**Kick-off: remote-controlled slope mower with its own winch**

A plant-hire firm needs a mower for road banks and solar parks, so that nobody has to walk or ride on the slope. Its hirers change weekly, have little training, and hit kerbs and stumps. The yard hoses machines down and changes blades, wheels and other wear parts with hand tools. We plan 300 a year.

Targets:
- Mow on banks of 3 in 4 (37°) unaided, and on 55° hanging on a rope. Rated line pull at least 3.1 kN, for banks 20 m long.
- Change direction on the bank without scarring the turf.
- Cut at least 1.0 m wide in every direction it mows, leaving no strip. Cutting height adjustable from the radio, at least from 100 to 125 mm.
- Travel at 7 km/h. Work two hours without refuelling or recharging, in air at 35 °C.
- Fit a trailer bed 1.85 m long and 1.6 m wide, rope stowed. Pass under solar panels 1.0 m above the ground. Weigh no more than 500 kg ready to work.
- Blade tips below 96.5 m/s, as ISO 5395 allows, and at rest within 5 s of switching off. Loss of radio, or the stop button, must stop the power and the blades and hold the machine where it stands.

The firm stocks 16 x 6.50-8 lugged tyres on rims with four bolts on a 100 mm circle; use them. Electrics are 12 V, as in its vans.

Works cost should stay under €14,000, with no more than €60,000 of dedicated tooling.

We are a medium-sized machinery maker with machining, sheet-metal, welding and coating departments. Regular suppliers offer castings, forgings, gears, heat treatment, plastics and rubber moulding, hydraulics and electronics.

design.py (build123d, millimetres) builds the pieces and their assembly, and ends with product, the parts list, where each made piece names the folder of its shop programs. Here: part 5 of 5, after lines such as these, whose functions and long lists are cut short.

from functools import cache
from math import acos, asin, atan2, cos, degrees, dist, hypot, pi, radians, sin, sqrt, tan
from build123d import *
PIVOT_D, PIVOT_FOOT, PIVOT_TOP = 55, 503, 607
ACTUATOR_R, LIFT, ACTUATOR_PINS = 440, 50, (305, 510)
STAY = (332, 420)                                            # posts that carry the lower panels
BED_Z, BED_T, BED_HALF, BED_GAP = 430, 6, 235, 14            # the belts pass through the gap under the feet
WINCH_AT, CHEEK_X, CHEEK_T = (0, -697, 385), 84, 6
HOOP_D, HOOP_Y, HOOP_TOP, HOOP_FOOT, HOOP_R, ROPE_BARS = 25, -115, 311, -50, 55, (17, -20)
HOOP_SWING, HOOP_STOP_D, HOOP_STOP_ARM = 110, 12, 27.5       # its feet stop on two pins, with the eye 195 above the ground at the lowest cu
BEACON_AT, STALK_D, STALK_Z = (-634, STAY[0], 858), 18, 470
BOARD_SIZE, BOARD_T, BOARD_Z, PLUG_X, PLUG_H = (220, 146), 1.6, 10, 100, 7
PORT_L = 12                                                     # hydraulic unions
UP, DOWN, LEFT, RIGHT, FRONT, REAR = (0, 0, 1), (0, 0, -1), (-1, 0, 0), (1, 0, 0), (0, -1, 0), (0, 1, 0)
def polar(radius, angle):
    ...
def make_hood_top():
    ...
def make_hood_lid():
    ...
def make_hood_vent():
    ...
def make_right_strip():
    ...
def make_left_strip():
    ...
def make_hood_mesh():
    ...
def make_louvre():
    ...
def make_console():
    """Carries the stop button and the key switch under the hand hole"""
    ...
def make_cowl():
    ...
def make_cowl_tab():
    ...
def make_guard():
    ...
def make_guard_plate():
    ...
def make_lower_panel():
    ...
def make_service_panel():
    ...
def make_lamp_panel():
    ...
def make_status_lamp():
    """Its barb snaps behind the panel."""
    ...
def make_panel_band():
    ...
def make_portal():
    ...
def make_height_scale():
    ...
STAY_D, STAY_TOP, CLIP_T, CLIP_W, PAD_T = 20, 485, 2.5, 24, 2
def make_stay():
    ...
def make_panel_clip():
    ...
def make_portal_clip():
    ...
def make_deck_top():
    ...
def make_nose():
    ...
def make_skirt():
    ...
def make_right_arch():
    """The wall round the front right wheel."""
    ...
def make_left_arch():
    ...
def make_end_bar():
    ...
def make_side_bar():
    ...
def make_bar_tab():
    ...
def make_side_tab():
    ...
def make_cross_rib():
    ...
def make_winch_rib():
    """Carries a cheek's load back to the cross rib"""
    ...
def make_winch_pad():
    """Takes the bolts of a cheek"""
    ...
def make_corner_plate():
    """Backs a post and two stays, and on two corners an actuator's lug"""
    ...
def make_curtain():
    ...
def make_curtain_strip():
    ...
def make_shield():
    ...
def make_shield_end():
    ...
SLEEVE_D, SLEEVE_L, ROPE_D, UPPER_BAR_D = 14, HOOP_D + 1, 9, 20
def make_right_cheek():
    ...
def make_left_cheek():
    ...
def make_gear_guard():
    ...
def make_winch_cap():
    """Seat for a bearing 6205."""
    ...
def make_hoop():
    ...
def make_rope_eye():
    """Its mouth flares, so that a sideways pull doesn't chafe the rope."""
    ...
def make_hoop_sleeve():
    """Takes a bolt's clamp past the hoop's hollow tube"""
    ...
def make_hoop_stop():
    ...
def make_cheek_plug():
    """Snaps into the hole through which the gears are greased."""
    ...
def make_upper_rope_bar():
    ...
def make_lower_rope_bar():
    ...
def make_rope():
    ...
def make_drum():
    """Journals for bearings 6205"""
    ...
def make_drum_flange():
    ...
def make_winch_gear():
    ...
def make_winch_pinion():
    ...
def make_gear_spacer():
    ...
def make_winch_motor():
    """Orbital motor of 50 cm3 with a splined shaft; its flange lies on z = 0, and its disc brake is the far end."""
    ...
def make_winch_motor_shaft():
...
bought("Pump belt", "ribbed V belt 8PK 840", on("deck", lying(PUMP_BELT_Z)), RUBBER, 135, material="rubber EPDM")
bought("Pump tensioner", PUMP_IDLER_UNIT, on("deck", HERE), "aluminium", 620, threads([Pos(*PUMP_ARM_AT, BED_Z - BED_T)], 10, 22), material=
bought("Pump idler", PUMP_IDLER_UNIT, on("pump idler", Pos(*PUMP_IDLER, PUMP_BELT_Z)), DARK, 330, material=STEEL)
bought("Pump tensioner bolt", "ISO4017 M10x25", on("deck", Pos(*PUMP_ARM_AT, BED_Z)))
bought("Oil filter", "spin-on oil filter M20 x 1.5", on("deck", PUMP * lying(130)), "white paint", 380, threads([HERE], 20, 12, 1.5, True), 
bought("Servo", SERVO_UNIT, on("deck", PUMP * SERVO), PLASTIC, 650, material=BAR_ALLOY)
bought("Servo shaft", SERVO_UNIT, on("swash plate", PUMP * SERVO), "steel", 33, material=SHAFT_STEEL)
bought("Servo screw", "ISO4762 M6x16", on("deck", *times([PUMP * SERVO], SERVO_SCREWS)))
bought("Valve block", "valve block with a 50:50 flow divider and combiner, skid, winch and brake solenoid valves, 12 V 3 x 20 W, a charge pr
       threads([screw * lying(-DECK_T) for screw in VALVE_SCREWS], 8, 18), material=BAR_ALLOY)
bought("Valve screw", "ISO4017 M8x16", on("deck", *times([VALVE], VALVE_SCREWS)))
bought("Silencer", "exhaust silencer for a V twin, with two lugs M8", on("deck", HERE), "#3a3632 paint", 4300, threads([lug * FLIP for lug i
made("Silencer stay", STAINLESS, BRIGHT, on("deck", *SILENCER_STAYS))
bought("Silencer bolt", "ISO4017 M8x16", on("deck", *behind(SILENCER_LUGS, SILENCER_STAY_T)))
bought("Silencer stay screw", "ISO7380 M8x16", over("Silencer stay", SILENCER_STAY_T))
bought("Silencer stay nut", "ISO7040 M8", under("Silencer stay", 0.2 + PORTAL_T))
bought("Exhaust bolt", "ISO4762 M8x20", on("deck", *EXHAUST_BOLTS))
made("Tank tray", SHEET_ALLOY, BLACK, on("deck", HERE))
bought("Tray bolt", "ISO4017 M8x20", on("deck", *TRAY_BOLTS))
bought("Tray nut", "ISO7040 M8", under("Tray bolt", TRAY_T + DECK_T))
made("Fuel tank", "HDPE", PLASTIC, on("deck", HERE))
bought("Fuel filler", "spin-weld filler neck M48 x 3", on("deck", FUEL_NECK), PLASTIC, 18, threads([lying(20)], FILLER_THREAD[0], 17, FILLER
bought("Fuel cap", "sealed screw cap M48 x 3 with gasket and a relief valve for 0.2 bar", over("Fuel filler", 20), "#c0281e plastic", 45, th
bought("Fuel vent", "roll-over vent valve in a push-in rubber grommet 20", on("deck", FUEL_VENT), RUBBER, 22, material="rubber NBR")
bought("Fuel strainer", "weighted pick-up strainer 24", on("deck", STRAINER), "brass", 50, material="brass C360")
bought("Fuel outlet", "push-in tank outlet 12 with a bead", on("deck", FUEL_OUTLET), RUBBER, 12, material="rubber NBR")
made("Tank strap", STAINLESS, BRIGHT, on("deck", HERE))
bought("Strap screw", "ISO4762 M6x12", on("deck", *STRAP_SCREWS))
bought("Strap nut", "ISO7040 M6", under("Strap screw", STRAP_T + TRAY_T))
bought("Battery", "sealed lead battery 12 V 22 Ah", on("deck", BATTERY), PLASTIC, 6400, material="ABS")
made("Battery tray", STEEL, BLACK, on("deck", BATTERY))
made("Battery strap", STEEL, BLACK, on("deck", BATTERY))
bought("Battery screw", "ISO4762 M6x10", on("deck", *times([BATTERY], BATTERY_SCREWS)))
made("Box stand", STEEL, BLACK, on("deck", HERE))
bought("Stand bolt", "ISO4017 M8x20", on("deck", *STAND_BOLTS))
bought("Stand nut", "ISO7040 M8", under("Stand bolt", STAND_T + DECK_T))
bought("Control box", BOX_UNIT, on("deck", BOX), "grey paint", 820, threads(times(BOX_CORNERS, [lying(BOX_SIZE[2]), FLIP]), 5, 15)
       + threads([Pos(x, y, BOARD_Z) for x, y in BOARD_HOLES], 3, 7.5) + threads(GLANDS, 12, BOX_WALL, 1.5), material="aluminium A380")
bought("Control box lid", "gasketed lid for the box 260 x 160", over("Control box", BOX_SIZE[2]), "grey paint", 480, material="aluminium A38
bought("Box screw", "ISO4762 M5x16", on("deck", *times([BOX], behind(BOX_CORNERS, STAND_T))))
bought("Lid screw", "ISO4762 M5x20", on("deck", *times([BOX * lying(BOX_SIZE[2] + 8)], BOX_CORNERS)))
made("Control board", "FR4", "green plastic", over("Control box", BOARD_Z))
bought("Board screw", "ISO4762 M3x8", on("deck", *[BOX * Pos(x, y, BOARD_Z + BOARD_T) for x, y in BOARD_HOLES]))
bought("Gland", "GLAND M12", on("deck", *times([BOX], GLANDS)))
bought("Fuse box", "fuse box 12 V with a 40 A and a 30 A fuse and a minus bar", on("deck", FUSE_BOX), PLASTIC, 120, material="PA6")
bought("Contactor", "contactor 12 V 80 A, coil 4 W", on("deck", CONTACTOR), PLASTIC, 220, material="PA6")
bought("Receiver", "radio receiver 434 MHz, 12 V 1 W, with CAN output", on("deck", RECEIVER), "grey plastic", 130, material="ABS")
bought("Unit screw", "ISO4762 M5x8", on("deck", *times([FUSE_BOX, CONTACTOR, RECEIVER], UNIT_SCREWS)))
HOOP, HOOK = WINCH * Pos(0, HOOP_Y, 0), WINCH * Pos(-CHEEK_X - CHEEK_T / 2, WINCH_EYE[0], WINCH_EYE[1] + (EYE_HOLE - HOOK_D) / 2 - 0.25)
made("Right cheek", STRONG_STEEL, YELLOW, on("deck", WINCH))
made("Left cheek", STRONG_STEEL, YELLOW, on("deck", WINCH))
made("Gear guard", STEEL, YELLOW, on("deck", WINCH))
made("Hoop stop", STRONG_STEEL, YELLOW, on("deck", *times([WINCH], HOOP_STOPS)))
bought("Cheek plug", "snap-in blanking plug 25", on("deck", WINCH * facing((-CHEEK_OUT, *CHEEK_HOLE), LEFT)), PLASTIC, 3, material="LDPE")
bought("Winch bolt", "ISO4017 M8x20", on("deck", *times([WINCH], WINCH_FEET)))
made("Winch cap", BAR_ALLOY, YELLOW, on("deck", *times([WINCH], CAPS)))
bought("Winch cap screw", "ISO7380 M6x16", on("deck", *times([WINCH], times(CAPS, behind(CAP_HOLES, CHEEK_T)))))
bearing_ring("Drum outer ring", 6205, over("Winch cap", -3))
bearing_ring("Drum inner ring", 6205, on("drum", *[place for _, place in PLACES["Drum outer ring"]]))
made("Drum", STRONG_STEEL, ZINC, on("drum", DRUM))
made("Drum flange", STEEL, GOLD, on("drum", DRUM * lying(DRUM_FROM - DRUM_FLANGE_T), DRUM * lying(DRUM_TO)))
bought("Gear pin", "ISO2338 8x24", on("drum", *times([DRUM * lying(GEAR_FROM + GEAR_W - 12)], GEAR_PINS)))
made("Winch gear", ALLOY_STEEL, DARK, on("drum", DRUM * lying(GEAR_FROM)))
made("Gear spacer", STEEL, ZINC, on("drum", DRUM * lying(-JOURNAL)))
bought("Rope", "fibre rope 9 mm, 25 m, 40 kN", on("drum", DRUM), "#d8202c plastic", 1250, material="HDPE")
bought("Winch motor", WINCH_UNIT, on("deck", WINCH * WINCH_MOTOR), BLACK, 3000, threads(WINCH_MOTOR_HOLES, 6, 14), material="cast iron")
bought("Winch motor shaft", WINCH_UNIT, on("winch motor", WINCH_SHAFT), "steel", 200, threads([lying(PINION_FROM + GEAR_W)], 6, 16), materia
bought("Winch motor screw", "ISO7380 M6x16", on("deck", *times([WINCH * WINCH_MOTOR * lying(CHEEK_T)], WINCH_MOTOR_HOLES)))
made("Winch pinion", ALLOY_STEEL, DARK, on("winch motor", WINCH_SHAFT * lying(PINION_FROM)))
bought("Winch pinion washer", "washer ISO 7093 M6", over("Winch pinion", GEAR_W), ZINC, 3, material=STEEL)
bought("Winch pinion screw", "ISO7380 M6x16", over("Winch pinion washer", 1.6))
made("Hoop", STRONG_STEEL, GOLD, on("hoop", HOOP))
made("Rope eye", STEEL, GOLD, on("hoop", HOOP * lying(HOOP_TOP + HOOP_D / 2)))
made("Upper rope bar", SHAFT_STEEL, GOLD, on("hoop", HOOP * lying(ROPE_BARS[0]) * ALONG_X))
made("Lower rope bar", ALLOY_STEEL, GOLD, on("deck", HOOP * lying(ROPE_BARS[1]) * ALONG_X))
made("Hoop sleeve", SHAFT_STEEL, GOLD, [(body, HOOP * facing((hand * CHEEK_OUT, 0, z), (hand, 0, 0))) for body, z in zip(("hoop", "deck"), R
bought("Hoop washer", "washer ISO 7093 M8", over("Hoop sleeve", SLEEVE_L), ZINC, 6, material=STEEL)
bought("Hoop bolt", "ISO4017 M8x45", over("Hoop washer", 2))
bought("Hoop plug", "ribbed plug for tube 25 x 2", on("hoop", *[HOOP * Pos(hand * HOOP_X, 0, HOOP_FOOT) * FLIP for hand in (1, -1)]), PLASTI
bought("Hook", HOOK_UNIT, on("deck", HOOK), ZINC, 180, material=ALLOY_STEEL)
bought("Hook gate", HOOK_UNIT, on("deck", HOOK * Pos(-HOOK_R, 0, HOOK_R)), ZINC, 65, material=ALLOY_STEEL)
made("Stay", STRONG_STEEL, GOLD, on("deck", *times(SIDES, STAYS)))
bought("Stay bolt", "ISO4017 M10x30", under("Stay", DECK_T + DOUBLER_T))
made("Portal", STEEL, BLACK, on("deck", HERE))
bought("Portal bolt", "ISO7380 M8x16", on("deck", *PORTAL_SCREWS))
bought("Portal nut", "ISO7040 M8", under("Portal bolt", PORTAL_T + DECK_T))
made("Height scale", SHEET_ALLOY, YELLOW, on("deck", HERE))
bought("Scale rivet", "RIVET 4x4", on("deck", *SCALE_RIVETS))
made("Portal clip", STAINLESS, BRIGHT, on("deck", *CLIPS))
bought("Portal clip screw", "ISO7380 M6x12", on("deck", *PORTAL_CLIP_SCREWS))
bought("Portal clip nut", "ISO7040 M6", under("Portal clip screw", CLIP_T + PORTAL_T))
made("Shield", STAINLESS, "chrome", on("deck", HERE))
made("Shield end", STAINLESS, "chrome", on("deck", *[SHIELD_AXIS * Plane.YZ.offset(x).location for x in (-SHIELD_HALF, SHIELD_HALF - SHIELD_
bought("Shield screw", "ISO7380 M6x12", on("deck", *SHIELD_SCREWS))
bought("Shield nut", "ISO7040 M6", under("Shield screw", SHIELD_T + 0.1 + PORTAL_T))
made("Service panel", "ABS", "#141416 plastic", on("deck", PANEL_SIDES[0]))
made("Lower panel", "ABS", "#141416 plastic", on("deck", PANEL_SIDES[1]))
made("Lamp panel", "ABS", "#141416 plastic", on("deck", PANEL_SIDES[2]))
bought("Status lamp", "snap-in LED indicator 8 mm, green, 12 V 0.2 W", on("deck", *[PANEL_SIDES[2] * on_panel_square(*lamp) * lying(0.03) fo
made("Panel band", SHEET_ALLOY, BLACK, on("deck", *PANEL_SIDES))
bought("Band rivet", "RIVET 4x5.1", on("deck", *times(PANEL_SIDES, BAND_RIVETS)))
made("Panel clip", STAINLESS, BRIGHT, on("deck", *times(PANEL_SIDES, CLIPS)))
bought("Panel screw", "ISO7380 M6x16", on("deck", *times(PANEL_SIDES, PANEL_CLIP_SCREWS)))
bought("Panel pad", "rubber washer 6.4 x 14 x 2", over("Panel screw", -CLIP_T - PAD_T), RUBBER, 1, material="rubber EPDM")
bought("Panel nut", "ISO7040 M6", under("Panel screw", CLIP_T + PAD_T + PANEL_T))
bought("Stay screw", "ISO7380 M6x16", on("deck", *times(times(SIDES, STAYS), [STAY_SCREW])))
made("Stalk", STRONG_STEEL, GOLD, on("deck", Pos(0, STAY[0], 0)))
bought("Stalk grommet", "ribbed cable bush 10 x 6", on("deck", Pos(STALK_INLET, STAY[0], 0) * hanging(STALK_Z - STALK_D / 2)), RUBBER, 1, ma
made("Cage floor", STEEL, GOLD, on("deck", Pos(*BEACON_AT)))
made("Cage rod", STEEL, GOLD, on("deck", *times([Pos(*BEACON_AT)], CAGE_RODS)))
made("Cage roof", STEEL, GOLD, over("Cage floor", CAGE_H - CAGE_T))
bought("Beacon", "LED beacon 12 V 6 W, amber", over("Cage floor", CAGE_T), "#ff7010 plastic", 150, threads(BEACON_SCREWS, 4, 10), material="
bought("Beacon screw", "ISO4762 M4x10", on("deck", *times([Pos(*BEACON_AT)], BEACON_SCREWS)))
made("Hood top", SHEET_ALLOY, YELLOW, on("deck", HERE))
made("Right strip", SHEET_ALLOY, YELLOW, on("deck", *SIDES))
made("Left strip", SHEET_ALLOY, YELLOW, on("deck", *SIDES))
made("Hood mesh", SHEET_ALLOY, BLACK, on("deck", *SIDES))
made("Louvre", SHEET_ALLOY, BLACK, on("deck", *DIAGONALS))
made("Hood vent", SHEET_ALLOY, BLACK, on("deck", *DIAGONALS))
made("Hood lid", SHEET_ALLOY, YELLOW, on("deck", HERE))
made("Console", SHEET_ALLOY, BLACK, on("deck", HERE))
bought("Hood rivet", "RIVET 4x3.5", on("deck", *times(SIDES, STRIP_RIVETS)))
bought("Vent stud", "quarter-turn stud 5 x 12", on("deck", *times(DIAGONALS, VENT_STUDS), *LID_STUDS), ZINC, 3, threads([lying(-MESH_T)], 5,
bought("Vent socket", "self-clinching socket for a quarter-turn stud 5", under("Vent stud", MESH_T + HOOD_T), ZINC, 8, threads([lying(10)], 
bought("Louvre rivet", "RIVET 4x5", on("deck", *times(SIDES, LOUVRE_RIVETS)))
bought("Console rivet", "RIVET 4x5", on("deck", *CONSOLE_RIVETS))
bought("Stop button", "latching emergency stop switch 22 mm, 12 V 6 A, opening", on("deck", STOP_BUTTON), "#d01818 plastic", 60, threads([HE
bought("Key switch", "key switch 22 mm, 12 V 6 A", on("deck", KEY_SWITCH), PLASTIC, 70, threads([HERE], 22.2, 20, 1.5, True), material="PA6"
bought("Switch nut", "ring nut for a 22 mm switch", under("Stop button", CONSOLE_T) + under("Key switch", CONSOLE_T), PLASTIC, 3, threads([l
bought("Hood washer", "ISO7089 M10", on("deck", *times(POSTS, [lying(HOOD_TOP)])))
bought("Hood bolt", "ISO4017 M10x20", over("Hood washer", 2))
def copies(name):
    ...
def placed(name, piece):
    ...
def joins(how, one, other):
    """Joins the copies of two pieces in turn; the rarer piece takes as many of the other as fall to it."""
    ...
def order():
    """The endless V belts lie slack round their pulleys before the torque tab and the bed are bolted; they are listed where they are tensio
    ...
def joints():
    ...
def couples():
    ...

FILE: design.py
WELDS = [("Steering head", "Frame plate"), ("Arm beam", "Frame plate"), ("Ring beam", "Frame plate"), ("Cross beam", "Frame plate"), ("Guide tube", "Frame plate"), ("Gusset", "Frame plate"),
         ("Gusset", "Guide tube"), ("Gusset", "Steering head"), ("Arm cap", "Steering head"), ("Arm beam", "Ring beam"), ("Steering bridge", "Frame plate"), ("Frame lug", "Frame plate"), ("Cowl tab", "Frame plate"),
         ("Oil trough", "Frame plate"), ("Oil tank wall", "Oil trough"), ("Oil tank wall", "Frame plate"), ("Oil tank end", "Oil trough"), ("Oil tank end", "Oil tank wall"),
         ("Oil tank end", "Frame plate"), ("Oil riser", "Frame plate"), ("Oil riser", "Dome floor"), ("Dome floor", "Oil dome"), ("Dome lid", "Oil dome"), ("Oil neck", "Dome lid"),
         ("Gauge neck", "Oil dome"), ("Guard", "Guard plate"),
         ("Casing wall", "Casing back"), ("Casing boss", "Casing back"), ("Nose", "Deck top"), ("Skirt", "Deck top"), ("Right arch", "Deck top"), ("Left arch", "Deck top"),
         ("Cross rib", "Deck top"), ("Winch rib", "Deck top"), ("Winch pad", "Deck top"), ("Corner plate", "Deck top"), ("Drain neck", "Oil tank wall"),
         ("Post socket", "Deck top"), ("Deck lug", "Deck top"), ("Bar tab", "End bar"), ("Side tab", "Side bar"), ("Hanger", "Engine bed"), ("Gear guard", "Left cheek"), ("Drum flange", "Drum"),
         ("Rope eye", "Hoop"), ("Shield end", "Shield"), ("Cage floor", "Stalk"), ("Cage rod", "Cage floor"), ("Cage rod", "Cage roof"), ("Right strip", "Hood top"), ("Left strip", "Hood top"),
         ("Fuel filler", "Fuel tank")]
PRESSED = [("Axle outer ring", "Axle housing"), ("Spindle outer ring", "Spindle housing"), ("Drum outer ring", "Winch cap"),
           ("Gear pin", "Drum"), ("Vent socket", "Hood top"), ("Cup", "Steering head"), ("Pivot seal", "Steering head"), ("Top seal", "Steering head"), ("Blade pin", "Blade carrier"), ("End plug", "End bar"), ("Side plug", "Side bar"), ("Hoop plug", "Hoop"),
           ("Stalk grommet", "Stalk"), ("Fuel vent", "Fuel tank"), ("Fuel outlet", "Fuel tank")]
SNAPPED = [("Bed grommet", "Engine bed"), ("Hanger grommet", "Hanger"), ("Cheek plug", "Left cheek"), ("Status lamp", "Lamp panel")]


# Cables and hoses

def cable(d, *points, finish=RUBBER):
    """Each point is (x, y, z, direction) on the deck, or (x, y, z, direction, body)."""
    return {"d": d, "finish": finish, "through": [[body[0] if body else "deck", xyz((x, y, z)), xyz(Vector(way).normalized())] for x, y, z, way, *body in points]}


def from_board(k, d, *points):
    """A lead from the board's plug k out through its gland."""
    gland, way = BOX * GLANDS[k], Plane(BOX * GLANDS[k]).z_dir
    plug = BOX * Pos(PLUG_X if k < len(GLANDS) / 2 else -PLUG_X, GLANDS[k].position.Y, BOARD_Z + BOARD_T + PLUG_H)
    return cable(d, (*plug.position, LEFT), (*(gland * lying(-9)).position, way), (*(gland * lying(24)).position, way), *points)


def union(place, leaving=True, body="deck"):
    """The end of a hose on a port."""
    return (*(place * lying(PORT_L)).position, Plane(place).z_dir * (1 if leaving else -1), body)


def rolling_loop(x, y, low, port):
    """A hose runs forward under a motor and turns up and back into its port. As the deck sinks the loop opens and rolls back, and the hose keeps its length."""
    end = union(port, False, "frame")
    radius = (end[2] - low) / 2
    return [(x, y, low, FRONT), ((x + end[0]) / 2, y - radius, low + radius, ((end[0] - x) / (2.5 * radius), 0, 1)), (end[0], y, end[2], REAR, "frame"), end]


def travel_hoses():
    """Compact hose DN10 for 180 bar, least radius 65. Its loop has a radius of 81 at the highest cut and 106 at the lowest, and rolls back by 40."""
    found, front = [], -152
    for port, motor_port in zip(VALVE_PORTS["right"], MOTOR_PORTS):
        start = union(VALVE * port)
        found.append(cable(15.5, start, *rolling_loop(start[0], front, start[2], MOTORS[1] * motor_port)))
    for port, motor_port, radius in zip(VALVE_PORTS["left"], MOTOR_PORTS[::-1], (80, 108)):
        start = union(VALVE * port)
        x, y, z = -BED_HALF - radius, *start[1:3]
        found.append(cable(15.5, start, (-BED_HALF, y, z, LEFT), (x, y - radius, z, FRONT), *rolling_loop(x, front, z, MOTORS[0] * motor_port)))
    left, right = (union(VALVE * line) for line in BRAKE_LINES)          # brake release, DN4, least radius 25
    return found + [cable(8, left, (-BED_HALF, *left[1:3], LEFT), (-329, left[1] - 94, left[2], FRONT), *rolling_loop(-329, -125, left[2] + 8, MOTORS[0] * BRAKE_PORT)),
                    cable(8, right, *rolling_loop(right[0], -125, right[2] + 3, MOTORS[1] * BRAKE_PORT))]


def hoses():
    suction, back, vent = ((*(spigot * lying(25)).position, -Plane(spigot).z_dir, "frame") for spigot in SPIGOTS)
    inner, outer = (union(VALVE * port) for port in VALVE_PORTS["winch"])
    drain = union(VALVE * VALVE_PORTS["tank"][0])
    return [cable(15, (202, 175, 475, RIGHT), union(VALVE * VALVE_PORTS["pump"][0], False), finish=ZINC),                 # steel pipes from pump to valve block
            cable(15, (202, 205, 475, RIGHT), union(VALVE * VALVE_PORTS["pump"][1], False), finish=ZINC),
            cable(16, (202, 238, 510, RIGHT), (270, 166, 464, (-0.2, -1, -0.5)), suction),                                # suction; it slackens as the deck sinks
            cable(16, (202, 175, 522, RIGHT), (242, 175, 566, UP), (242, 175, 670, UP), (290, 90, 765, (0.55, -1, 0)), (362, -50, 748, (0, -1, -0.1), "frame"),
                  union(COOLER * COOLER_INLET, False, "frame")),                                                          # case drain to cooler, in a long arch
            cable(16, union(COOLER * COOLER_OUTLET, body="frame"), back),                                                 # cooler to tank
            cable(16, drain, (*drain[:2], 467, UP), (304, 187.5, 521, (-0.27, 1, 0), "frame"), (290, vent[1], 467, DOWN, "frame"), vent),      # valve block to tank, in an arch that flattens as the deck sinks
            *travel_hoses(),
            cable(13.5, inner, (inner[0], -130, HOSE_Z, FRONT), (208, -210, HOSE_Z, LEFT), (-80, -210, HOSE_Z, LEFT), (-204, -330, HOSE_Z, FRONT), (-204, -520, 342.5, FRONT), (-204, -581.4, 342.5, FRONT)),      # winch
            cable(13.5, outer, (outer[0], -130, HOSE_Z, FRONT), (208, -234, HOSE_Z, LEFT), (-80, -234, HOSE_Z, LEFT), (-180, -330, HOSE_Z, FRONT), (-180, -520, 342.5, FRONT), (-180, -581.4, 342.5, FRONT)),
            cable(10, (-10, 248, 455, FRONT), (-10, 149.7, 455, FRONT)),                                                  # petrol
            cable(8, (-10, 290, 455, REAR), (50, 345, 395, (1, 0.2, -0.7)), (170, 358, 371, RIGHT), (*(STRAINER * lying(7)).position, REAR)),      # its pick-up, long enough for every corner
            cable(8, (*(FUEL_VENT * lying(24)).position, UP), (-165, 250, 700, (0.2, -1, 0.8)), (-160, 100, 745, FRONT), (-170, -160, 750, FRONT), (-125, -205, 750, RIGHT))]        # tank's vent to the air filter


def leads():
    red = "#c0281e plastic"
    return [from_board(0, 5, (-370, -232, 500, RIGHT), (-280, -238, 500, RIGHT), (-241, -245, 538, UP), (-241, -250, 660, UP), (-150, -380, 725, (1, -1, 0)), (-40, -410, 764, UP)),     # stop button
            from_board(1, 5, (-370, -244, 485, RIGHT), (-280, -250, 487, RIGHT), (-241, -262, 530, UP), (-241, -265, 650, UP), (-140, -385, 712, (1, -1, 0)), (35, -410, 764, UP)),      # key switch
            from_board(2, 5, (-425, -173, 459, FRONT), (-396, -202, 455, RIGHT), (-367, -173, 450, REAR)),                                                       # receiver
            from_board(3, 6, (-380, -215, 440, RIGHT), (-255, -125, 460, (1, 1, 0.2)), (-137.9, -24.3, 490, RIGHT)),                                             # engine
            from_board(4, 6, (-420, -215, 400, (0, -1, -1)), (-385, -262, 368, (1, -0.6, 0)), (-339.4, -282.8, 410, UP, "frame")),                                # front actuator
            from_board(5, 5, (-385, -200, 399, RIGHT), (-320, -176, 407, (1, 0.5, 0)), (-285, -150, 390, (1, 0.7, -0.7)), (-250, -132, 368, RIGHT), (-215, -132, 368, RIGHT), (-65.7, -30.6, 372, (2, 1, 0))),                      # clutch
            from_board(6, 6, (-392, -192, 384, RIGHT), (-300, -160, 380, (1, 0.3, -0.2)), (-250, -148, 358, RIGHT), (235, -148, 355, RIGHT), (290, -145, 333, RIGHT), (445, -20, 330, REAR), (385, 115, 312, REAR)),         # valves
            from_board(7, 3, (-425, 240, 480, (0, 1, -0.5)), (-442, 305, 428, (-0.4, 1, 0)), (STALK_INLET, STAY[0], STALK_Z - 10, UP), (STALK_INLET - 14, STAY[0], STALK_Z + 3, LEFT),
                       *[(BEACON_AT[0] + STALK_R - x, STAY[0], STALK_Z + STALK_R - z, (-z, 0, x)) for z, x in (polar(STALK_R, angle) for angle in (0, 30, 60, 90))],
                       (*BEACON_AT[:2], BEACON_AT[2] + CAGE_T, UP)),                                                                                             # beacon
            from_board(8, 4, (-370, 240, 470, RIGHT), (-290, 258, 450, RIGHT), (-243, 258, 545, UP, "frame"), (-255, 320, 585, (-0.4, 1, 0), "frame"), (-330, 440, 586, (-1, 1, 0), "frame"),
                       (-432, 495, 592, (-1, 0.4, 0), "frame"), (*SENSOR.position + (0, 0, 50), DOWN, "frame")),                                                 # sensor
            from_board(9, 5, (-370, 230, 455, RIGHT), (-290, 243, 440, RIGHT), (-243, 243, 545, UP, "frame"), (-240, 245, 630, UP, "frame"), (-210, 340, 690, REAR, "frame")),          # steering signal
            from_board(10, 6.5, (-425, 178, 445, (0, 1, 0.3)), (-396, 207, 470, (1, 0, 0.5)), (-365, 172, 488, FRONT)),                                          # supply
            from_board(11, 6.5, (-425, 178, 417, (0, 1, -0.3)), (-396, 207, 392, (1, 0, -0.5)), (-365, 171, 374, FRONT)),                                        # contactor
            from_board(12, 6, (-370, 245, 402, RIGHT), (-225, 252, 478, (1, 0, 0.3)), (-50, 252, 490, RIGHT), (32, 212, 495, RIGHT)),                            # servo
            from_board(13, 6, (-370, 232, 360, RIGHT), (-250, 232, 345, RIGHT), (-100, HOSE_Y, HOSE_Z, RIGHT), (255, 240, 345, RIGHT), (339.4, 282.8, 410, UP, "frame")),                       # rear actuator
            cable(9, (-205, 178, 613, UP), (-200, 95, 670, FRONT), (*SOLENOID, 610, DOWN), finish=red),                                                         # starter's solenoid
            cable(4, (25, -302, 580, RIGHT), (70, -300, 600, UP), (70, -262, 630, REAR)),                                                                        # throttle servo, from the engine's loom
            cable(5, (185, -150, 650, RIGHT), (232, -165, 675, (0.3, -1, 0.6)), (225, -225, 650, (0.2, -1, -0.2), "frame"), (259.5, -259.5, 678, (1, -1, 0), "frame")),       # cooler's fan, likewise
            *[cable(2.5, (*(place * lying(-22)).position, -Plane(place).z_dir), (-400 + 6 * k, -225 - 5 * k, 352 + 3 * k, RIGHT), (-358 - 6 * k, -173, 420, REAR))
              for k, (_, place) in enumerate(PLACES["Status lamp"])],                                                                                            # status lamps, from the receiver
            cable(9, (-57, 178, 606, RIGHT), (20, 138.6, 590, FRONT)),                                                                                           # earth
            cable(7, (-213, 178, 606, LEFT), (-244, 178, 575, DOWN), (-244, 178, 530, DOWN), (-290, 172, 490, LEFT), (-346, 160, 490, LEFT), finish=red),         # battery to fuse box
            cable(7, (-65, 178, 613, UP), (-110, 198, 650, LEFT), (-195, 198, 650, LEFT), (-244, 198, 595, DOWN), (-244, 198, 520, DOWN), (-290, 188, 474, LEFT), (-346, 163, 470, LEFT)),
            cable(7, (-356, 172, 452, REAR), (-356, 199, 426, DOWN), (-356, 171, 400, FRONT), finish=red),                                                       # fuse box to contactor
            cable(8, (-344, 162, 374, RIGHT), (-300, 215, 390, (1, 1, 0.8)), (-244, 222, 545, UP, "frame"), (-243, 225, 600, UP, "frame"), (-200, 340, 655, REAR, "frame"), finish=red),          # steering motor
            cable(7, (-346, 152, 454, RIGHT), (-286, 210, 464, (0.6, 1, 0.4)), (-246, 234, 545, UP, "frame"), (-221, 256, 620, (0.2, 1, 0.6), "frame"), (-196, 340, 634, REAR, "frame"))]   # its return, to the fuse box's minus bar


def rope_end():
    (_, y, z), eye = (HOOP * lying(HOOP_TOP)).position, (HOOK * lying(2 * HOOK_R + HOOK_SPINE + HOOK_D / 2 + 1)).position
    return cable(ROPE_D, (45, WINCH_AT[1] - 80, WINCH_AT[2] + 20, (-0.15, -0.15, 1)), (0, y, z - 22, UP, "hoop"), (0, y, z + 21, UP, "hoop"),
                 (-6, y + 28, z + 49, (-0.25, 1, 0), "hoop"), (-16, y + 56, z + 20, (-0.2, 0.1, -1), "hoop"), (*eye, (-0.4, 0.3, -1)), finish="#d8202c plastic")


if __name__ == "__main__":
    assembly = Compound(children=[
        *placed("Frame plate", make_frame_plate()),  # Frame plate
        *placed("Steering head", make_steering_head()),  # Steering head
        *placed("Arm beam", make_arm_beam()),  # Arm beam
        *placed("Ring beam", make_ring_beam()),  # Ring beam
        *placed("Cross beam", make_cross_beam()),  # Cross beam
        *placed("Guide tube", make_guide_tube()),  # Guide tube
        *placed("Gusset", make_gusset()),  # Gusset
        *placed("Arm cap", make_arm_cap()),  # Arm cap
        *placed("Idler boss", make_idler_boss()),  # Idler boss
        *placed("Motor bridge", make_motor_bridge()),  # Motor bridge
        *placed("Bridge washer", make_washer(8.4, 24, 2)),  # Bridge washer
        *placed("Bridge bolt", make_bolt(8, 30)),  # Bridge bolt
        *placed("Bridge nut washer", make_washer(8.4, 16, 1.6)),  # Bridge nut washer
        *placed("Bridge nut", make_nut(8)),  # Bridge nut
        *placed("Steering bridge", make_steering_bridge()),  # Steering bridge
        *placed("Frame lug", make_frame_lug()),  # Frame lug
        *placed("Cowl tab", make_cowl_tab()),  # Cowl tab
        *placed("Oil trough", make_oil_trough()),  # Oil trough
        *placed("Oil tank wall", make_oil_tank_wall()),  # Oil tank wall
        *placed("Oil tank end", make_oil_tank_end()),  # Oil tank end
        *placed("Oil spigot", make_oil_spigot()),  # Oil spigot
        *placed("Oil riser", make_oil_riser()),  # Oil riser
        *placed("Oil dome", make_oil_dome()),  # Oil dome
        *placed("Dome floor", make_dome_floor()),  # Dome floor
        *placed("Dome lid", make_dome_lid()),  # Dome lid
        *placed("Oil neck", make_oil_neck()),  # Oil neck
        *placed("Oil cap", make_oil_cap()),  # Oil cap
        *placed("Gauge neck", make_oil_neck()),  # Gauge neck
        *placed("Sight glass", make_sight_glass()),  # Sight glass
        *placed("Drain neck", make_oil_neck()),  # Drain neck
        *placed("Drain plug", make_drain_plug()),  # Drain plug
        *placed("Cooler bracket", make_cooler_bracket()),  # Cooler bracket
        *placed("Oil cooler", make_oil_cooler()),  # Oil cooler
        *placed("Cooler screw", make_bolt(6, 16)),  # Cooler screw
        *placed("Guide bush", make_guide_bush()),  # Guide bush
        *placed("Guide circlip", make_circlip()),  # Guide circlip
        *placed("Guard plate", make_guard_plate()),  # Guard plate
        *placed("Guard", make_guard()),  # Guard
        *placed("Guard screw", make_cap_screw(6, 12)),  # Guard screw
        *placed("Cowl", make_cowl()),  # Cowl
        *placed("Cowl screw", make_button_screw(5, 10)),  # Cowl screw
        *placed("Casing back", make_casing_back()),  # Casing back
        *placed("Casing wall", make_casing_wall()),  # Casing wall
        *placed("Casing boss", make_casing_boss()),  # Casing boss
        *placed("Casing cover", make_casing_cover()),  # Casing cover
        *placed("Casing screw", make_cap_screw(5, 10)),  # Casing screw
        *placed("Axle housing", make_bearing_housing()),  # Axle housing
        *placed("Axle housing screw", make_cap_screw(8, 20)),  # Axle housing screw
        *placed("Axle", make_axle()),  # Axle
        *placed("Axle inner ring", make_inner_ring(25, 52, 15)),  # Axle inner ring
        *placed("Axle outer ring", make_outer_ring(25, 52, 15)),  # Axle outer ring
        *placed("Axle circlip", make_circlip()),  # Axle circlip
        *placed("Sprocket key", make_square_key(8, 25)),  # Sprocket key
        *placed("Hub key", make_key(8, 45)),  # Hub key
        *placed("Large sprocket", make_large_sprocket()),  # Large sprocket
        *placed("Wheel hub", make_wheel_hub()),  # Wheel hub
        *placed("Axle cap", make_shaft_cap()),  # Axle cap
        *placed("Axle bolt", make_bolt(10, 25)),  # Axle bolt
        *placed("Rim", make_rim()),  # Rim
        *placed("Tyre", make_tyre()),  # Tyre
        *placed("Wheel bolt", make_bolt(10, 16)),  # Wheel bolt
        *placed("Leg chain", make_leg_chain()),  # Leg chain
        *placed("Chain pad", make_chain_pad()),  # Chain pad
        *placed("Chain pad washer", make_washer(6.4, 18, 1.6)),  # Chain pad washer
        *placed("Chain pad screw", make_cap_screw(6, 35)),  # Chain pad screw
        *placed("Gearbox", make_gearbox()),  # Gearbox
        *placed("Gearbox screw", make_cap_screw(8, 20)),  # Gearbox screw
        *placed("Gearbox cover", make_gearbox_cover()),  # Gearbox cover
        *placed("Gearbox cover screw", make_cap_screw(5, 12)),  # Gearbox cover screw
        *placed("Cross shaft", make_cross_shaft()),  # Cross shaft
        *placed("Sprocket inner ring", make_inner_ring(20, 52, 15)),  # Sprocket inner ring
        *placed("Sprocket outer ring", make_outer_ring(20, 52, 15)),  # Sprocket outer ring
        *placed("Cross inner ring", make_inner_ring(20, 42, 12)),  # Cross inner ring
        *placed("Cross outer ring", make_outer_ring(20, 42, 12)),  # Cross outer ring
        *placed("Cross key", make_key(6, 28)),  # Cross key
        *placed("Cross bevel gear", make_bevel_gear()),  # Cross bevel gear
        *placed("Small sprocket", make_small_sprocket()),  # Small sprocket
        *placed("Cross cap", make_small_shaft_cap()),  # Cross cap
        *placed("Cross bolt", make_bolt(8, 20)),  # Cross bolt
        *placed("Pivot", make_pivot()),  # Pivot
        *placed("Pivot screw", make_countersunk_screw(8, 25)),  # Pivot screw
        *placed("Drive shaft", make_drive_shaft()),  # Drive shaft
        *placed("Drive inner ring", make_inner_ring(20, 42, 12)),  # Drive inner ring
        *placed("Drive outer ring", make_outer_ring(20, 42, 12)),  # Drive outer ring
        *placed("Drive key", make_key(6, 50)),  # Drive key
        *placed("Bevel key", make_key(6, 25)),  # Bevel key
        *placed("Drive bevel gear", make_bevel_gear()),  # Drive bevel gear
        *placed("Shaft sleeve", make_shaft_sleeve()),  # Shaft sleeve
        *placed("Leg pulley", make_leg_pulley()),  # Leg pulley
        *placed("Drive cap", make_small_shaft_cap()),  # Drive cap
        *placed("Drive bolt", make_bolt(8, 20)),  # Drive bolt
        *placed("Cone", make_cone()),  # Cone
        *placed("Cup", make_cup()),  # Cup
        *placed("Pivot seal", make_shaft_seal(65, 10)),  # Pivot seal
        *placed("Top seal", make_shaft_seal(70, 7)),  # Top seal
        *placed("Pivot key", make_square_key(8, 14)),  # Pivot key
        *placed("Steering sprocket", make_steering_sprocket()),  # Steering sprocket
        *placed("Pivot nut", make_ring_nut(PIVOT_D, 75, 11)),  # Pivot nut
        *placed("Idler race", make_idler_race()),  # Idler race
        *placed("Idler sprocket", make_idler_sprocket()),  # Idler sprocket
        *placed("Idler bush", make_idler_bush()),  # Idler bush
        *placed("Idler bolt", make_bolt(10, 40)),  # Idler bolt
        *placed("Steering chain", make_steering_chain()),  # Steering chain

        *placed("Steering motor", make_steering_motor()),  # Steering motor
        *placed("Steering motor shaft", make_steering_motor_shaft()),  # Steering motor shaft
        *placed("Steering motor bolt", make_bolt(10, 35)),  # Steering motor bolt
        *placed("Steering motor washer", make_washer(10.5, 20, 2)),  # Steering motor washer
        *placed("Steering motor nut", make_nut(10)),  # Steering motor nut
        *placed("Steering pinion", make_steering_pinion()),  # Steering pinion
        *placed("Pinion key", make_key(8, 28)),  # Pinion key
        *placed("Pinion cap", make_shaft_cap()),  # Pinion cap
        *placed("Pinion bolt", make_bolt(10, 25)),  # Pinion bolt
        *placed("Sensor", make_sensor()),  # Sensor
        *placed("Sensor nut", make_thin_nut()),  # Sensor nut
        *placed("Travel motor", make_travel_motor()),  # Travel motor
        *placed("Travel motor shaft", make_travel_motor_shaft()),  # Travel motor shaft
        *placed("Travel motor washer", make_washer(13, 24, 2.5)),  # Travel motor washer
        *placed("Travel motor bolt", make_bolt(12, 40)),  # Travel motor bolt
        *placed("Travel motor nut", make_nut(12)),  # Travel motor nut
        *placed("Motor key", make_key(8, MOTOR_KEY_L)),  # Motor key
        *placed("Motor pulley", make_motor_pulley()),  # Motor pulley
        *placed("Motor cap", make_shaft_cap()),  # Motor cap
        *placed("Motor bolt", make_bolt(10, 25)),  # Motor bolt
        *placed("Travel belt", make_travel_belt()),  # Travel belt
        *placed("Actuator", make_actuator()),  # Actuator
        *placed("Actuator rod", make_actuator_rod()),  # Actuator rod
        *placed("Upper pin", make_bolt(10, 40)),  # Upper pin
        *placed("Lower pin", make_bolt(10, 40)),  # Lower pin
        *placed("Upper pin nut", make_nut(10)),  # Upper pin nut
        *placed("Lower pin nut", make_nut(10)),  # Lower pin nut
        *placed("Deck top", make_deck_top()),  # Deck top
        *placed("Nose", make_nose()),  # Nose
        *placed("Skirt", make_skirt()),  # Skirt
        *placed("Right arch", make_right_arch()),  # Right arch
        *placed("Left arch", make_left_arch()),  # Left arch
        *placed("Cross rib", make_cross_rib()),  # Cross rib
        *placed("Winch rib", make_winch_rib()),  # Winch rib
        *placed("Winch pad", make_winch_pad()),  # Winch pad
        *placed("Corner plate", make_corner_plate()),  # Corner plate
        *placed("Post socket", make_post_socket()),  # Post socket
        *placed("Deck lug", make_deck_lug()),  # Deck lug
        *placed("Guide post", make_guide_post()),  # Guide post
        *placed("Post bolt", make_bolt(12, 30)),  # Post bolt
        *placed("Curtain", make_curtain()),  # Curtain
        *placed("Curtain strip", make_curtain_strip()),  # Curtain strip
        *placed("Curtain screw", make_button_screw(6, 16)),  # Curtain screw
        *placed("End bar", make_end_bar()),  # End bar
        *placed("Bar tab", make_bar_tab()),  # Bar tab
        *placed("Bar screw", make_button_screw(6, 16)),  # Bar screw
        *placed("Bar nut", make_nut(6)),  # Bar nut
        *placed("Side bar", make_side_bar()),  # Side bar
        *placed("Side tab", make_side_tab()),  # Side tab
        *placed("Side screw", make_button_screw(8, 20)),  # Side screw
        *placed("Side nut", make_nut(8)),  # Side nut
        *placed("End plug", make_tube_plug()),  # End plug
        *placed("Side plug", make_tube_plug()),  # Side plug
        *placed("Spindle housing", make_bearing_housing()),  # Spindle housing
        *placed("Spindle housing screw", make_cap_screw(8, 16)),  # Spindle housing screw
        *placed("Spindle", make_spindle()),  # Spindle
        *placed("Spindle inner ring", make_inner_ring(25, 52, 15)),  # Spindle inner ring
        *placed("Spindle outer ring", make_outer_ring(25, 52, 15)),  # Spindle outer ring
        *placed("Spindle circlip", make_circlip()),  # Spindle circlip
        *placed("Spindle key", make_key(8, 22)),  # Spindle key
        *placed("Pulley spacer", make_pulley_spacer()),  # Pulley spacer
        *placed("Blade pulley", make_blade_pulley()),  # Blade pulley
        *placed("Spindle cap", make_shaft_cap()),  # Spindle cap
        *placed("Spindle bolt", make_bolt(10, 25)),  # Spindle bolt
        *placed("Blade carrier", make_blade_carrier()),  # Blade carrier
        *placed("Blade pin", make_dowel(8, 16)),  # Blade pin
        *placed("Blade", make_blade()),  # Blade
        *placed("Blade cap", make_shaft_cap()),  # Blade cap
        *placed("Blade bolt", make_bolt(10, 30)),  # Blade bolt
        *placed("Blade belt", make_blade_belt()),  # Blade belt
        *placed("Belt tensioner", make_belt_tensioner()),  # Belt tensioner
        *placed("Belt idler", make_belt_idler()),  # Belt idler
        *placed("Tensioner bolt", make_bolt(8, 80)),  # Tensioner bolt
        *placed("Belt idler nut", make_nut(8)),  # Belt idler nut
        *placed("Belt cover", make_belt_cover()),  # Belt cover
        *placed("Belt cover screw", make_button_screw(6, 16)),  # Belt cover screw
        *placed("Belt cover nut", make_nut(6)),  # Belt cover nut
        *placed("Engine bed", make_engine_bed()),  # Engine bed
        *placed("Hanger", make_hanger()),  # Hanger
        *placed("Bed grommet", make_grommet()),  # Bed grommet
        *placed("Hanger grommet", make_grommet()),  # Hanger grommet
        *placed("Torque tab", make_torque_tab()),  # Torque tab
        *placed("Torque bolt", make_bolt(6, 20)),  # Torque bolt
        *placed("Torque nut", make_nut(6)),  # Torque nut
        *placed("Bed bolt", make_bolt(10, 40)),  # Bed bolt
        *placed("Bed spacer", make_bed_spacer()),  # Bed spacer
        *placed("Bed nut", make_nut(10)),  # Bed nut
        *placed("Engine", make_engine()),  # Engine
        *placed("Crankshaft", make_crankshaft()),  # Crankshaft
        *placed("Engine bolt", make_bolt(10, 25)),  # Engine bolt
        *placed("Throttle servo", make_throttle_servo()),  # Throttle servo
        *placed("Throttle screw", make_cap_screw(5, 12)),  # Throttle screw
        *placed("Crank key", make_key(CRANK_KEY, 100)),  # Crank key
        *placed("Crank pulley", make_crank_pulley()),  # Crank pulley
        *placed("Clutch", make_clutch()),  # Clutch
        *placed("Clutch coil", make_clutch_coil()),  # Clutch coil
        *placed("Crank washer", make_washer(11.5, 36, 5)),  # Crank washer
        *placed("Crank bolt", make_crank_bolt()),  # Crank bolt
        *placed("Pump", make_pump()),  # Pump
        *placed("Pump shaft", make_pump_shaft()),  # Pump shaft
        *placed("Swash shaft", make_swash_shaft()),  # Swash shaft
        *placed("Pump flange bolt", make_bolt(10, 25)),  # Pump flange bolt
        *placed("Pump key", make_key(6, 32)),  # Pump key
        *placed("Pump pulley", make_pump_pulley()),  # Pump pulley
        *placed("Pump cap", make_small_shaft_cap()),  # Pump cap
        *placed("Pump bolt", make_bolt(8, 20)),  # Pump bolt
        *placed("Pump belt", make_pump_belt()),  # Pump belt
        *placed("Pump tensioner", make_pump_tensioner()),  # Pump tensioner
        *placed("Pump idler", make_pump_idler()),  # Pump idler
        *placed("Pump tensioner bolt", make_bolt(10, 25)),  # Pump tensioner bolt
        *placed("Oil filter", make_oil_filter()),  # Oil filter
        *placed("Servo", make_servo()),  # Servo
        *placed("Servo shaft", make_servo_shaft()),  # Servo shaft
        *placed("Servo screw", make_cap_screw(6, 16)),  # Servo screw
        *placed("Valve block", make_valve_block()),  # Valve block
        *placed("Valve screw", make_bolt(8, 16)),  # Valve screw
        *placed("Silencer", make_silencer()),  # Silencer
        *placed("Silencer stay", make_silencer_stay()),  # Silencer stay
        *placed("Silencer bolt", make_bolt(8, 16)),  # Silencer bolt
        *placed("Silencer stay screw", make_button_screw(8, 16)),  # Silencer stay screw
        *placed("Silencer stay nut", make_nut(8)),  # Silencer stay nut
        *placed("Exhaust bolt", make_cap_screw(8, 20)),  # Exhaust bolt
        *placed("Tank tray", make_tank_tray()),  # Tank tray
        *placed("Tray bolt", make_bolt(8, 20)),  # Tray bolt
        *placed("Tray nut", make_nut(8)),  # Tray nut
        *placed("Fuel tank", make_fuel_tank()),  # Fuel tank
        *placed("Fuel filler", make_fuel_filler()),  # Fuel filler
        *placed("Fuel cap", make_fuel_cap()),  # Fuel cap
        *placed("Fuel vent", make_fuel_vent()),  # Fuel vent
        *placed("Fuel strainer", make_fuel_strainer()),  # Fuel strainer
        *placed("Fuel outlet", make_fuel_outlet()),  # Fuel outlet
        *placed("Tank strap", make_tank_strap()),  # Tank strap
        *placed("Strap screw", make_cap_screw(6, 12)),  # Strap screw
        *placed("Strap nut", make_nut(6)),  # Strap nut
        *placed("Battery", make_battery()),  # Battery
        *placed("Battery tray", make_battery_tray()),  # Battery tray
        *placed("Battery strap", make_battery_strap()),  # Battery strap
        *placed("Battery screw", make_cap_screw(6, 10)),  # Battery screw
        *placed("Box stand", make_box_stand()),  # Box stand
        *placed("Stand bolt", make_bolt(8, 20)),  # Stand bolt
        *placed("Stand nut", make_nut(8)),  # Stand nut
        *placed("Control box", make_control_box()),  # Control box
        *placed("Control box lid", make_control_box_lid()),  # Control box lid
        *placed("Box screw", make_cap_screw(5, 16)),  # Box screw
        *placed("Lid screw", make_cap_screw(5, 20)),  # Lid screw
        *placed("Control board", make_control_board()),  # Control board
        *placed("Board screw", make_cap_screw(3, 8)),  # Board screw
        *placed("Gland", make_gland()),  # Gland
        *placed("Fuse box", make_fuse_box()),  # Fuse box
        *placed("Contactor", make_contactor()),  # Contactor
        *placed("Receiver", make_receiver()),  # Receiver
        *placed("Unit screw", make_cap_screw(5, 8)),  # Unit screw
        *placed("Right cheek", make_right_cheek()),  # Right cheek
        *placed("Left cheek", make_left_cheek()),  # Left cheek
        *placed("Gear guard", make_gear_guard()),  # Gear guard
        *placed("Hoop stop", make_hoop_stop()),  # Hoop stop
        *placed("Cheek plug", make_cheek_plug()),  # Cheek plug
        *placed("Winch bolt", make_bolt(8, 20)),  # Winch bolt
        *placed("Winch cap", make_winch_cap()),  # Winch cap
        *placed("Winch cap screw", make_button_screw(6, 16)),  # Winch cap screw
        *placed("Drum outer ring", make_outer_ring(25, 52, 15)),  # Drum outer ring
        *placed("Drum inner ring", make_inner_ring(25, 52, 15)),  # Drum inner ring
        *placed("Drum", make_drum()),  # Drum
        *placed("Drum flange", make_drum_flange()),  # Drum flange
        *placed("Gear pin", make_dowel(8, 24)),  # Gear pin
        *placed("Winch gear", make_winch_gear()),  # Winch gear
        *placed("Gear spacer", make_gear_spacer()),  # Gear spacer
        *placed("Rope", make_rope()),  # Rope
        *placed("Winch motor", make_winch_motor()),  # Winch motor
        *placed("Winch motor shaft", make_winch_motor_shaft()),  # Winch motor shaft
        *placed("Winch motor screw", make_button_screw(6, 16)),  # Winch motor screw
        *placed("Winch pinion", make_winch_pinion()),  # Winch pinion
        *placed("Winch pinion washer", make_washer(6.4, 18, 1.6)),  # Winch pinion washer
        *placed("Winch pinion screw", make_button_screw(6, 16)),  # Winch pinion screw
        *placed("Hoop", make_hoop()),  # Hoop
        *placed("Rope eye", make_rope_eye()),  # Rope eye
        *placed("Upper rope bar", make_upper_rope_bar()),  # Upper rope bar
        *placed("Lower rope bar", make_lower_rope_bar()),  # Lower rope bar
        *placed("Hoop sleeve", make_hoop_sleeve()),  # Hoop sleeve
        *placed("Hoop washer", make_washer(8.4, 24, 2)),  # Hoop washer
        *placed("Hoop bolt", make_bolt(8, 45)),  # Hoop bolt
        *placed("Hoop plug", make_tube_plug()),  # Hoop plug
        *placed("Hook", make_hook()),  # Hook
        *placed("Hook gate", make_hook_gate()),  # Hook gate
        *placed("Stay", make_stay()),  # Stay
        *placed("Stay bolt", make_bolt(10, 30)),  # Stay bolt
        *placed("Portal", make_portal()),  # Portal
        *placed("Portal bolt", make_button_screw(8, 16)),  # Portal bolt
        *placed("Portal nut", make_nut(8)),  # Portal nut
        *placed("Height scale", make_height_scale()),  # Height scale
        *placed("Scale rivet", make_rivet(4)),  # Scale rivet
        *placed("Portal clip", make_portal_clip()),  # Portal clip
        *placed("Portal clip screw", make_button_screw(6, 12)),  # Portal clip screw
        *placed("Portal clip nut", make_nut(6)),  # Portal clip nut
        *placed("Shield", make_shield()),  # Shield
        *placed("Shield end", make_shield_end()),  # Shield end
        *placed("Shield screw", make_button_screw(6, 12)),  # Shield screw
        *placed("Shield nut", make_nut(6)),  # Shield nut
        *placed("Service panel", make_service_panel()),  # Service panel
        *placed("Lower panel", make_lower_panel()),  # Lower panel
        *placed("Lamp panel", make_lamp_panel()),  # Lamp panel
        *placed("Status lamp", make_status_lamp()),  # Status lamp
        *placed("Panel band", make_panel_band()),  # Panel band
        *placed("Band rivet", make_rivet(5.1)),  # Band rivet
        *placed("Panel clip", make_panel_clip()),  # Panel clip
        *placed("Panel screw", make_button_screw(6, 16)),  # Panel screw
        *placed("Panel pad", make_washer(6.4, 14, PAD_T)),  # Panel pad
        *placed("Panel nut", make_nut(6)),  # Panel nut
        *placed("Stay screw", make_button_screw(6, 16)),  # Stay screw
        *placed("Stalk", make_stalk()),  # Stalk
        *placed("Stalk grommet", make_stalk_grommet()),  # Stalk grommet
        *placed("Cage floor", make_cage_floor()),  # Cage floor
        *placed("Cage rod", make_cage_rod()),  # Cage rod
        *placed("Cage roof", make_cage_roof()),  # Cage roof
        *placed("Beacon", make_beacon()),  # Beacon
        *placed("Beacon screw", make_cap_screw(4, 10)),  # Beacon screw
        *placed("Hood top", make_hood_top()),  # Hood top
        *placed("Right strip", make_right_strip()),  # Right strip
        *placed("Left strip", make_left_strip()),  # Left strip
        *placed("Hood mesh", make_hood_mesh()),  # Hood mesh
        *placed("Louvre", make_louvre()),  # Louvre
        *placed("Hood vent", make_hood_vent()),  # Hood vent
        *placed("Hood lid", make_hood_lid()),  # Hood lid
        *placed("Console", make_console()),  # Console
        *placed("Hood rivet", make_rivet(3.5)),  # Hood rivet
        *placed("Vent stud", make_vent_stud()),  # Vent stud
        *placed("Vent socket", make_vent_socket()),  # Vent socket
        *placed("Louvre rivet", make_rivet(5)),  # Louvre rivet
        *placed("Console rivet", make_rivet(5)),  # Console rivet
        *placed("Stop button", make_stop_button()),  # Stop button
        *placed("Key switch", make_key_switch()),  # Key switch
        *placed("Switch nut", make_ring_nut(22.2, 30, 6)),  # Switch nut
        *placed("Hood washer", make_washer(10.5, 20, 2)),  # Hood washer
        *placed("Hood bolt", make_bolt(10, 20)),  # Hood bolt
    ])

    bodies = {"frame": []}

    for name, places in PLACES.items():
        for copy, (body, _) in zip(copies(name), places):
            bodies.setdefault(body, []).append(copy)

    product = {
        "name": "Radio-controlled slope mower",
        "yearly": 300,
        "pieces": PIECES,
        "bodies": bodies,
        "joins": [join for how, pairs in (("weld", WELDS), ("press", PRESSED), ("snap", SNAPPED)) for pair in pairs for join in joins(how, *pair)]
        + [[f"Idler boss-{k + 1}", f"Ring beam-{side + 1}", "weld"] for k, side in enumerate(IDLER_SIDES)]
        + [[f"Arm cap-{(k // 2 + 1 - k % 2) % 4 + 1}", beam, "weld"] for k, beam in enumerate(copies("Arm beam"))]
        + [["Oil spigot-1", "Oil trough-1", "weld"], ["Oil spigot-2", "Frame plate-1", "weld"], ["Oil spigot-3", "Oil trough-1", "weld"]]
        + [["Cooler bracket-1", "Cross beam-2", "weld"], ["Steering bridge-1", "Ring beam-3", "weld"]]
        + [["Hoop stop-1", "Right cheek-1", "weld"], ["Hoop stop-2", "Left cheek-1", "weld"], ["Stalk-1", "Stay-8", "weld"]]
        + [["Fuel strainer-1", "Fuel tank-1", "rests"], ["Rope-1", "Drum-1", "linked"], ["Hook-1", "Left cheek-1", "linked"]],
        "joints": joints(),
        "stops": [{"joint": "cut height", "at": at, "between": ["Actuator rod-1", "Actuator-1"]} for at in (-LIFT, 0)]
        + [{"joint": "hoop", "at": at, "between": pair} for at, pair in ((0, ["Upper rope bar-1", "Right cheek-1"]), (HOOP_SWING, ["Hoop-1", "Hoop stop-1"]))],
        # The blades follow the crankshaft only while the clutch has current; without it the clutch's brake stops them
        # A leg that steers turns its wheel by 12 / 51 of its angle, through the bevel pair; the couples leave that out
        "couples": couples(),
        "rolls": {"along": list(FRONT), "wheels": [[f"{corner} wheel", f"Tyre-{k + 1}"] for k, corner in enumerate(CORNERS)]},
        # The pump gives 44 l/min, which turns both travel motors at 440 rpm. Each gives 100 N m at 140 bar and 130 at 180, through 32 / 32, 20 / 20 and 51 / 12;
        # its rating stands at the front wheel, and is shared with the rear wheel of that side
        # Springs shut the motors' brakes whenever the charge pressure or the brake valve's current is gone: 200 N m each, against 60 on 41 degrees.
        # The winch motor gives 62 N m at 100 bar and 66 at its relief valve, through 71 / 14: 4100 and 4300 N on the outermost layer of rope. Its brake holds twice the 52 N m of 55 degrees.
        # The steering motor gives 75 and 130 N m, through 28 / 13.
        "drives": [{"joint": f"{corner} wheel", "by": [f"Travel motor-{k + 1}", f"Travel motor shaft-{k + 1}"], "rated": 370, "peak": 480, "speed": 621, "brake": True, "with": "front left leg"} for k, corner in enumerate(CORNERS[:2])]
        + [{"joint": "front left leg", "by": ["Steering motor-1", "Steering motor shaft-1"], "rated": 150, "peak": 260, "speed": 61},
           {"joint": "cut height", "by": ["Actuator-1", "Actuator rod-1"], "rated": 5000, "peak": 6000, "speed": 6},
           {"joint": "crankshaft", "by": ["Engine-1", "Crankshaft-1"], "rated": 41, "peak": 54, "speed": 21600},
           {"joint": "swash plate", "by": ["Servo-1", "Servo shaft-1"], "rated": 12, "peak": 18, "speed": 60},
           {"joint": "drum", "by": ["Winch motor-1", "Winch motor shaft-1"], "rated": 304, "peak": 324, "speed": 473, "brake": True}],
        # Rails: the battery and the engine's 20 A alternator give 12 V. The starter hangs on it directly. The 40 A fuse feeds the contactor, and behind it
        # the steering motor with its driver (29 A, and 50 for seconds), which has a return lead of its own to the fuse box's minus bar.
        # The 30 A fuse feeds the board (supply lead): behind a 2 A fuse on the board, the key passes it on to the receiver, the sensor and
        # the regulator (5 V, 0.2 A). Key and stop button in series feed the contactor's coil and the board's 30 A run relay, whose rail (25 A at most) feeds all outputs.
        # Outputs, each by the lead of its name: two relays reverse both actuators (5 A each); switches for the clutch (4 A), the skid, winch and brake valves (1.7 A each),
        # the beacon (behind a 2 A fuse of its own), the starter's solenoid (3 A), the kill relay and the contactor's coil; pulse signals for the pump's servo (2 A), the throttle servo (1 A) and the steering motor's driver.
        # Without current the kill relay earths the magneto and the brake valve vents the brakes, so key, stop button and loss of radio all stop the engine and hold the machine.
        # The engine lead also feeds the cooler's fan (4 A) through its thermostat. The receiver drives the three status lamps.
        # Inputs: receiver (CAN, with a TVS array at its plug), stop button, key switch, oil pressure (engine lead) and the steering sensor.
        # Each lead's plug fits only its own socket on the board; the two actuators share one kind and one pin-out.
        "cables": hoses() + leads() + [rope_end()],
        "order": order(),
        "show": [{"move": {"crankshaft": -720, "cut height": -LIFT}, "seconds": 1.2},
                 {"move": {"crankshaft": -1800, "swash plate": 15, "roll": 900}, "seconds": 1.6},
                 {"move": {"crankshaft": -2880, "swash plate": 0, "front left leg": 360}, "seconds": 2.2},
                 {"move": {"crankshaft": -3600, "cut height": 0, "drum": 360}, "seconds": 1.2}],
        "spec": {"size": [1640, 1430, None], "grams": 387000, "volts": 12,
                 "flows": [{"of": "oil", "bar": 0.1, "in": xyz((SPIGOTS[1] * lying(20)).position), "out": xyz((SPIGOTS[0] * lying(20)).position), "bore": 10}],          # from the cooler through the tank to the pump
                 "loads": [{"on": "Drum-1", "newtons": 3100, "way": list(FRONT)}]},          # the machine hangs on its rope on 55 degrees
    }
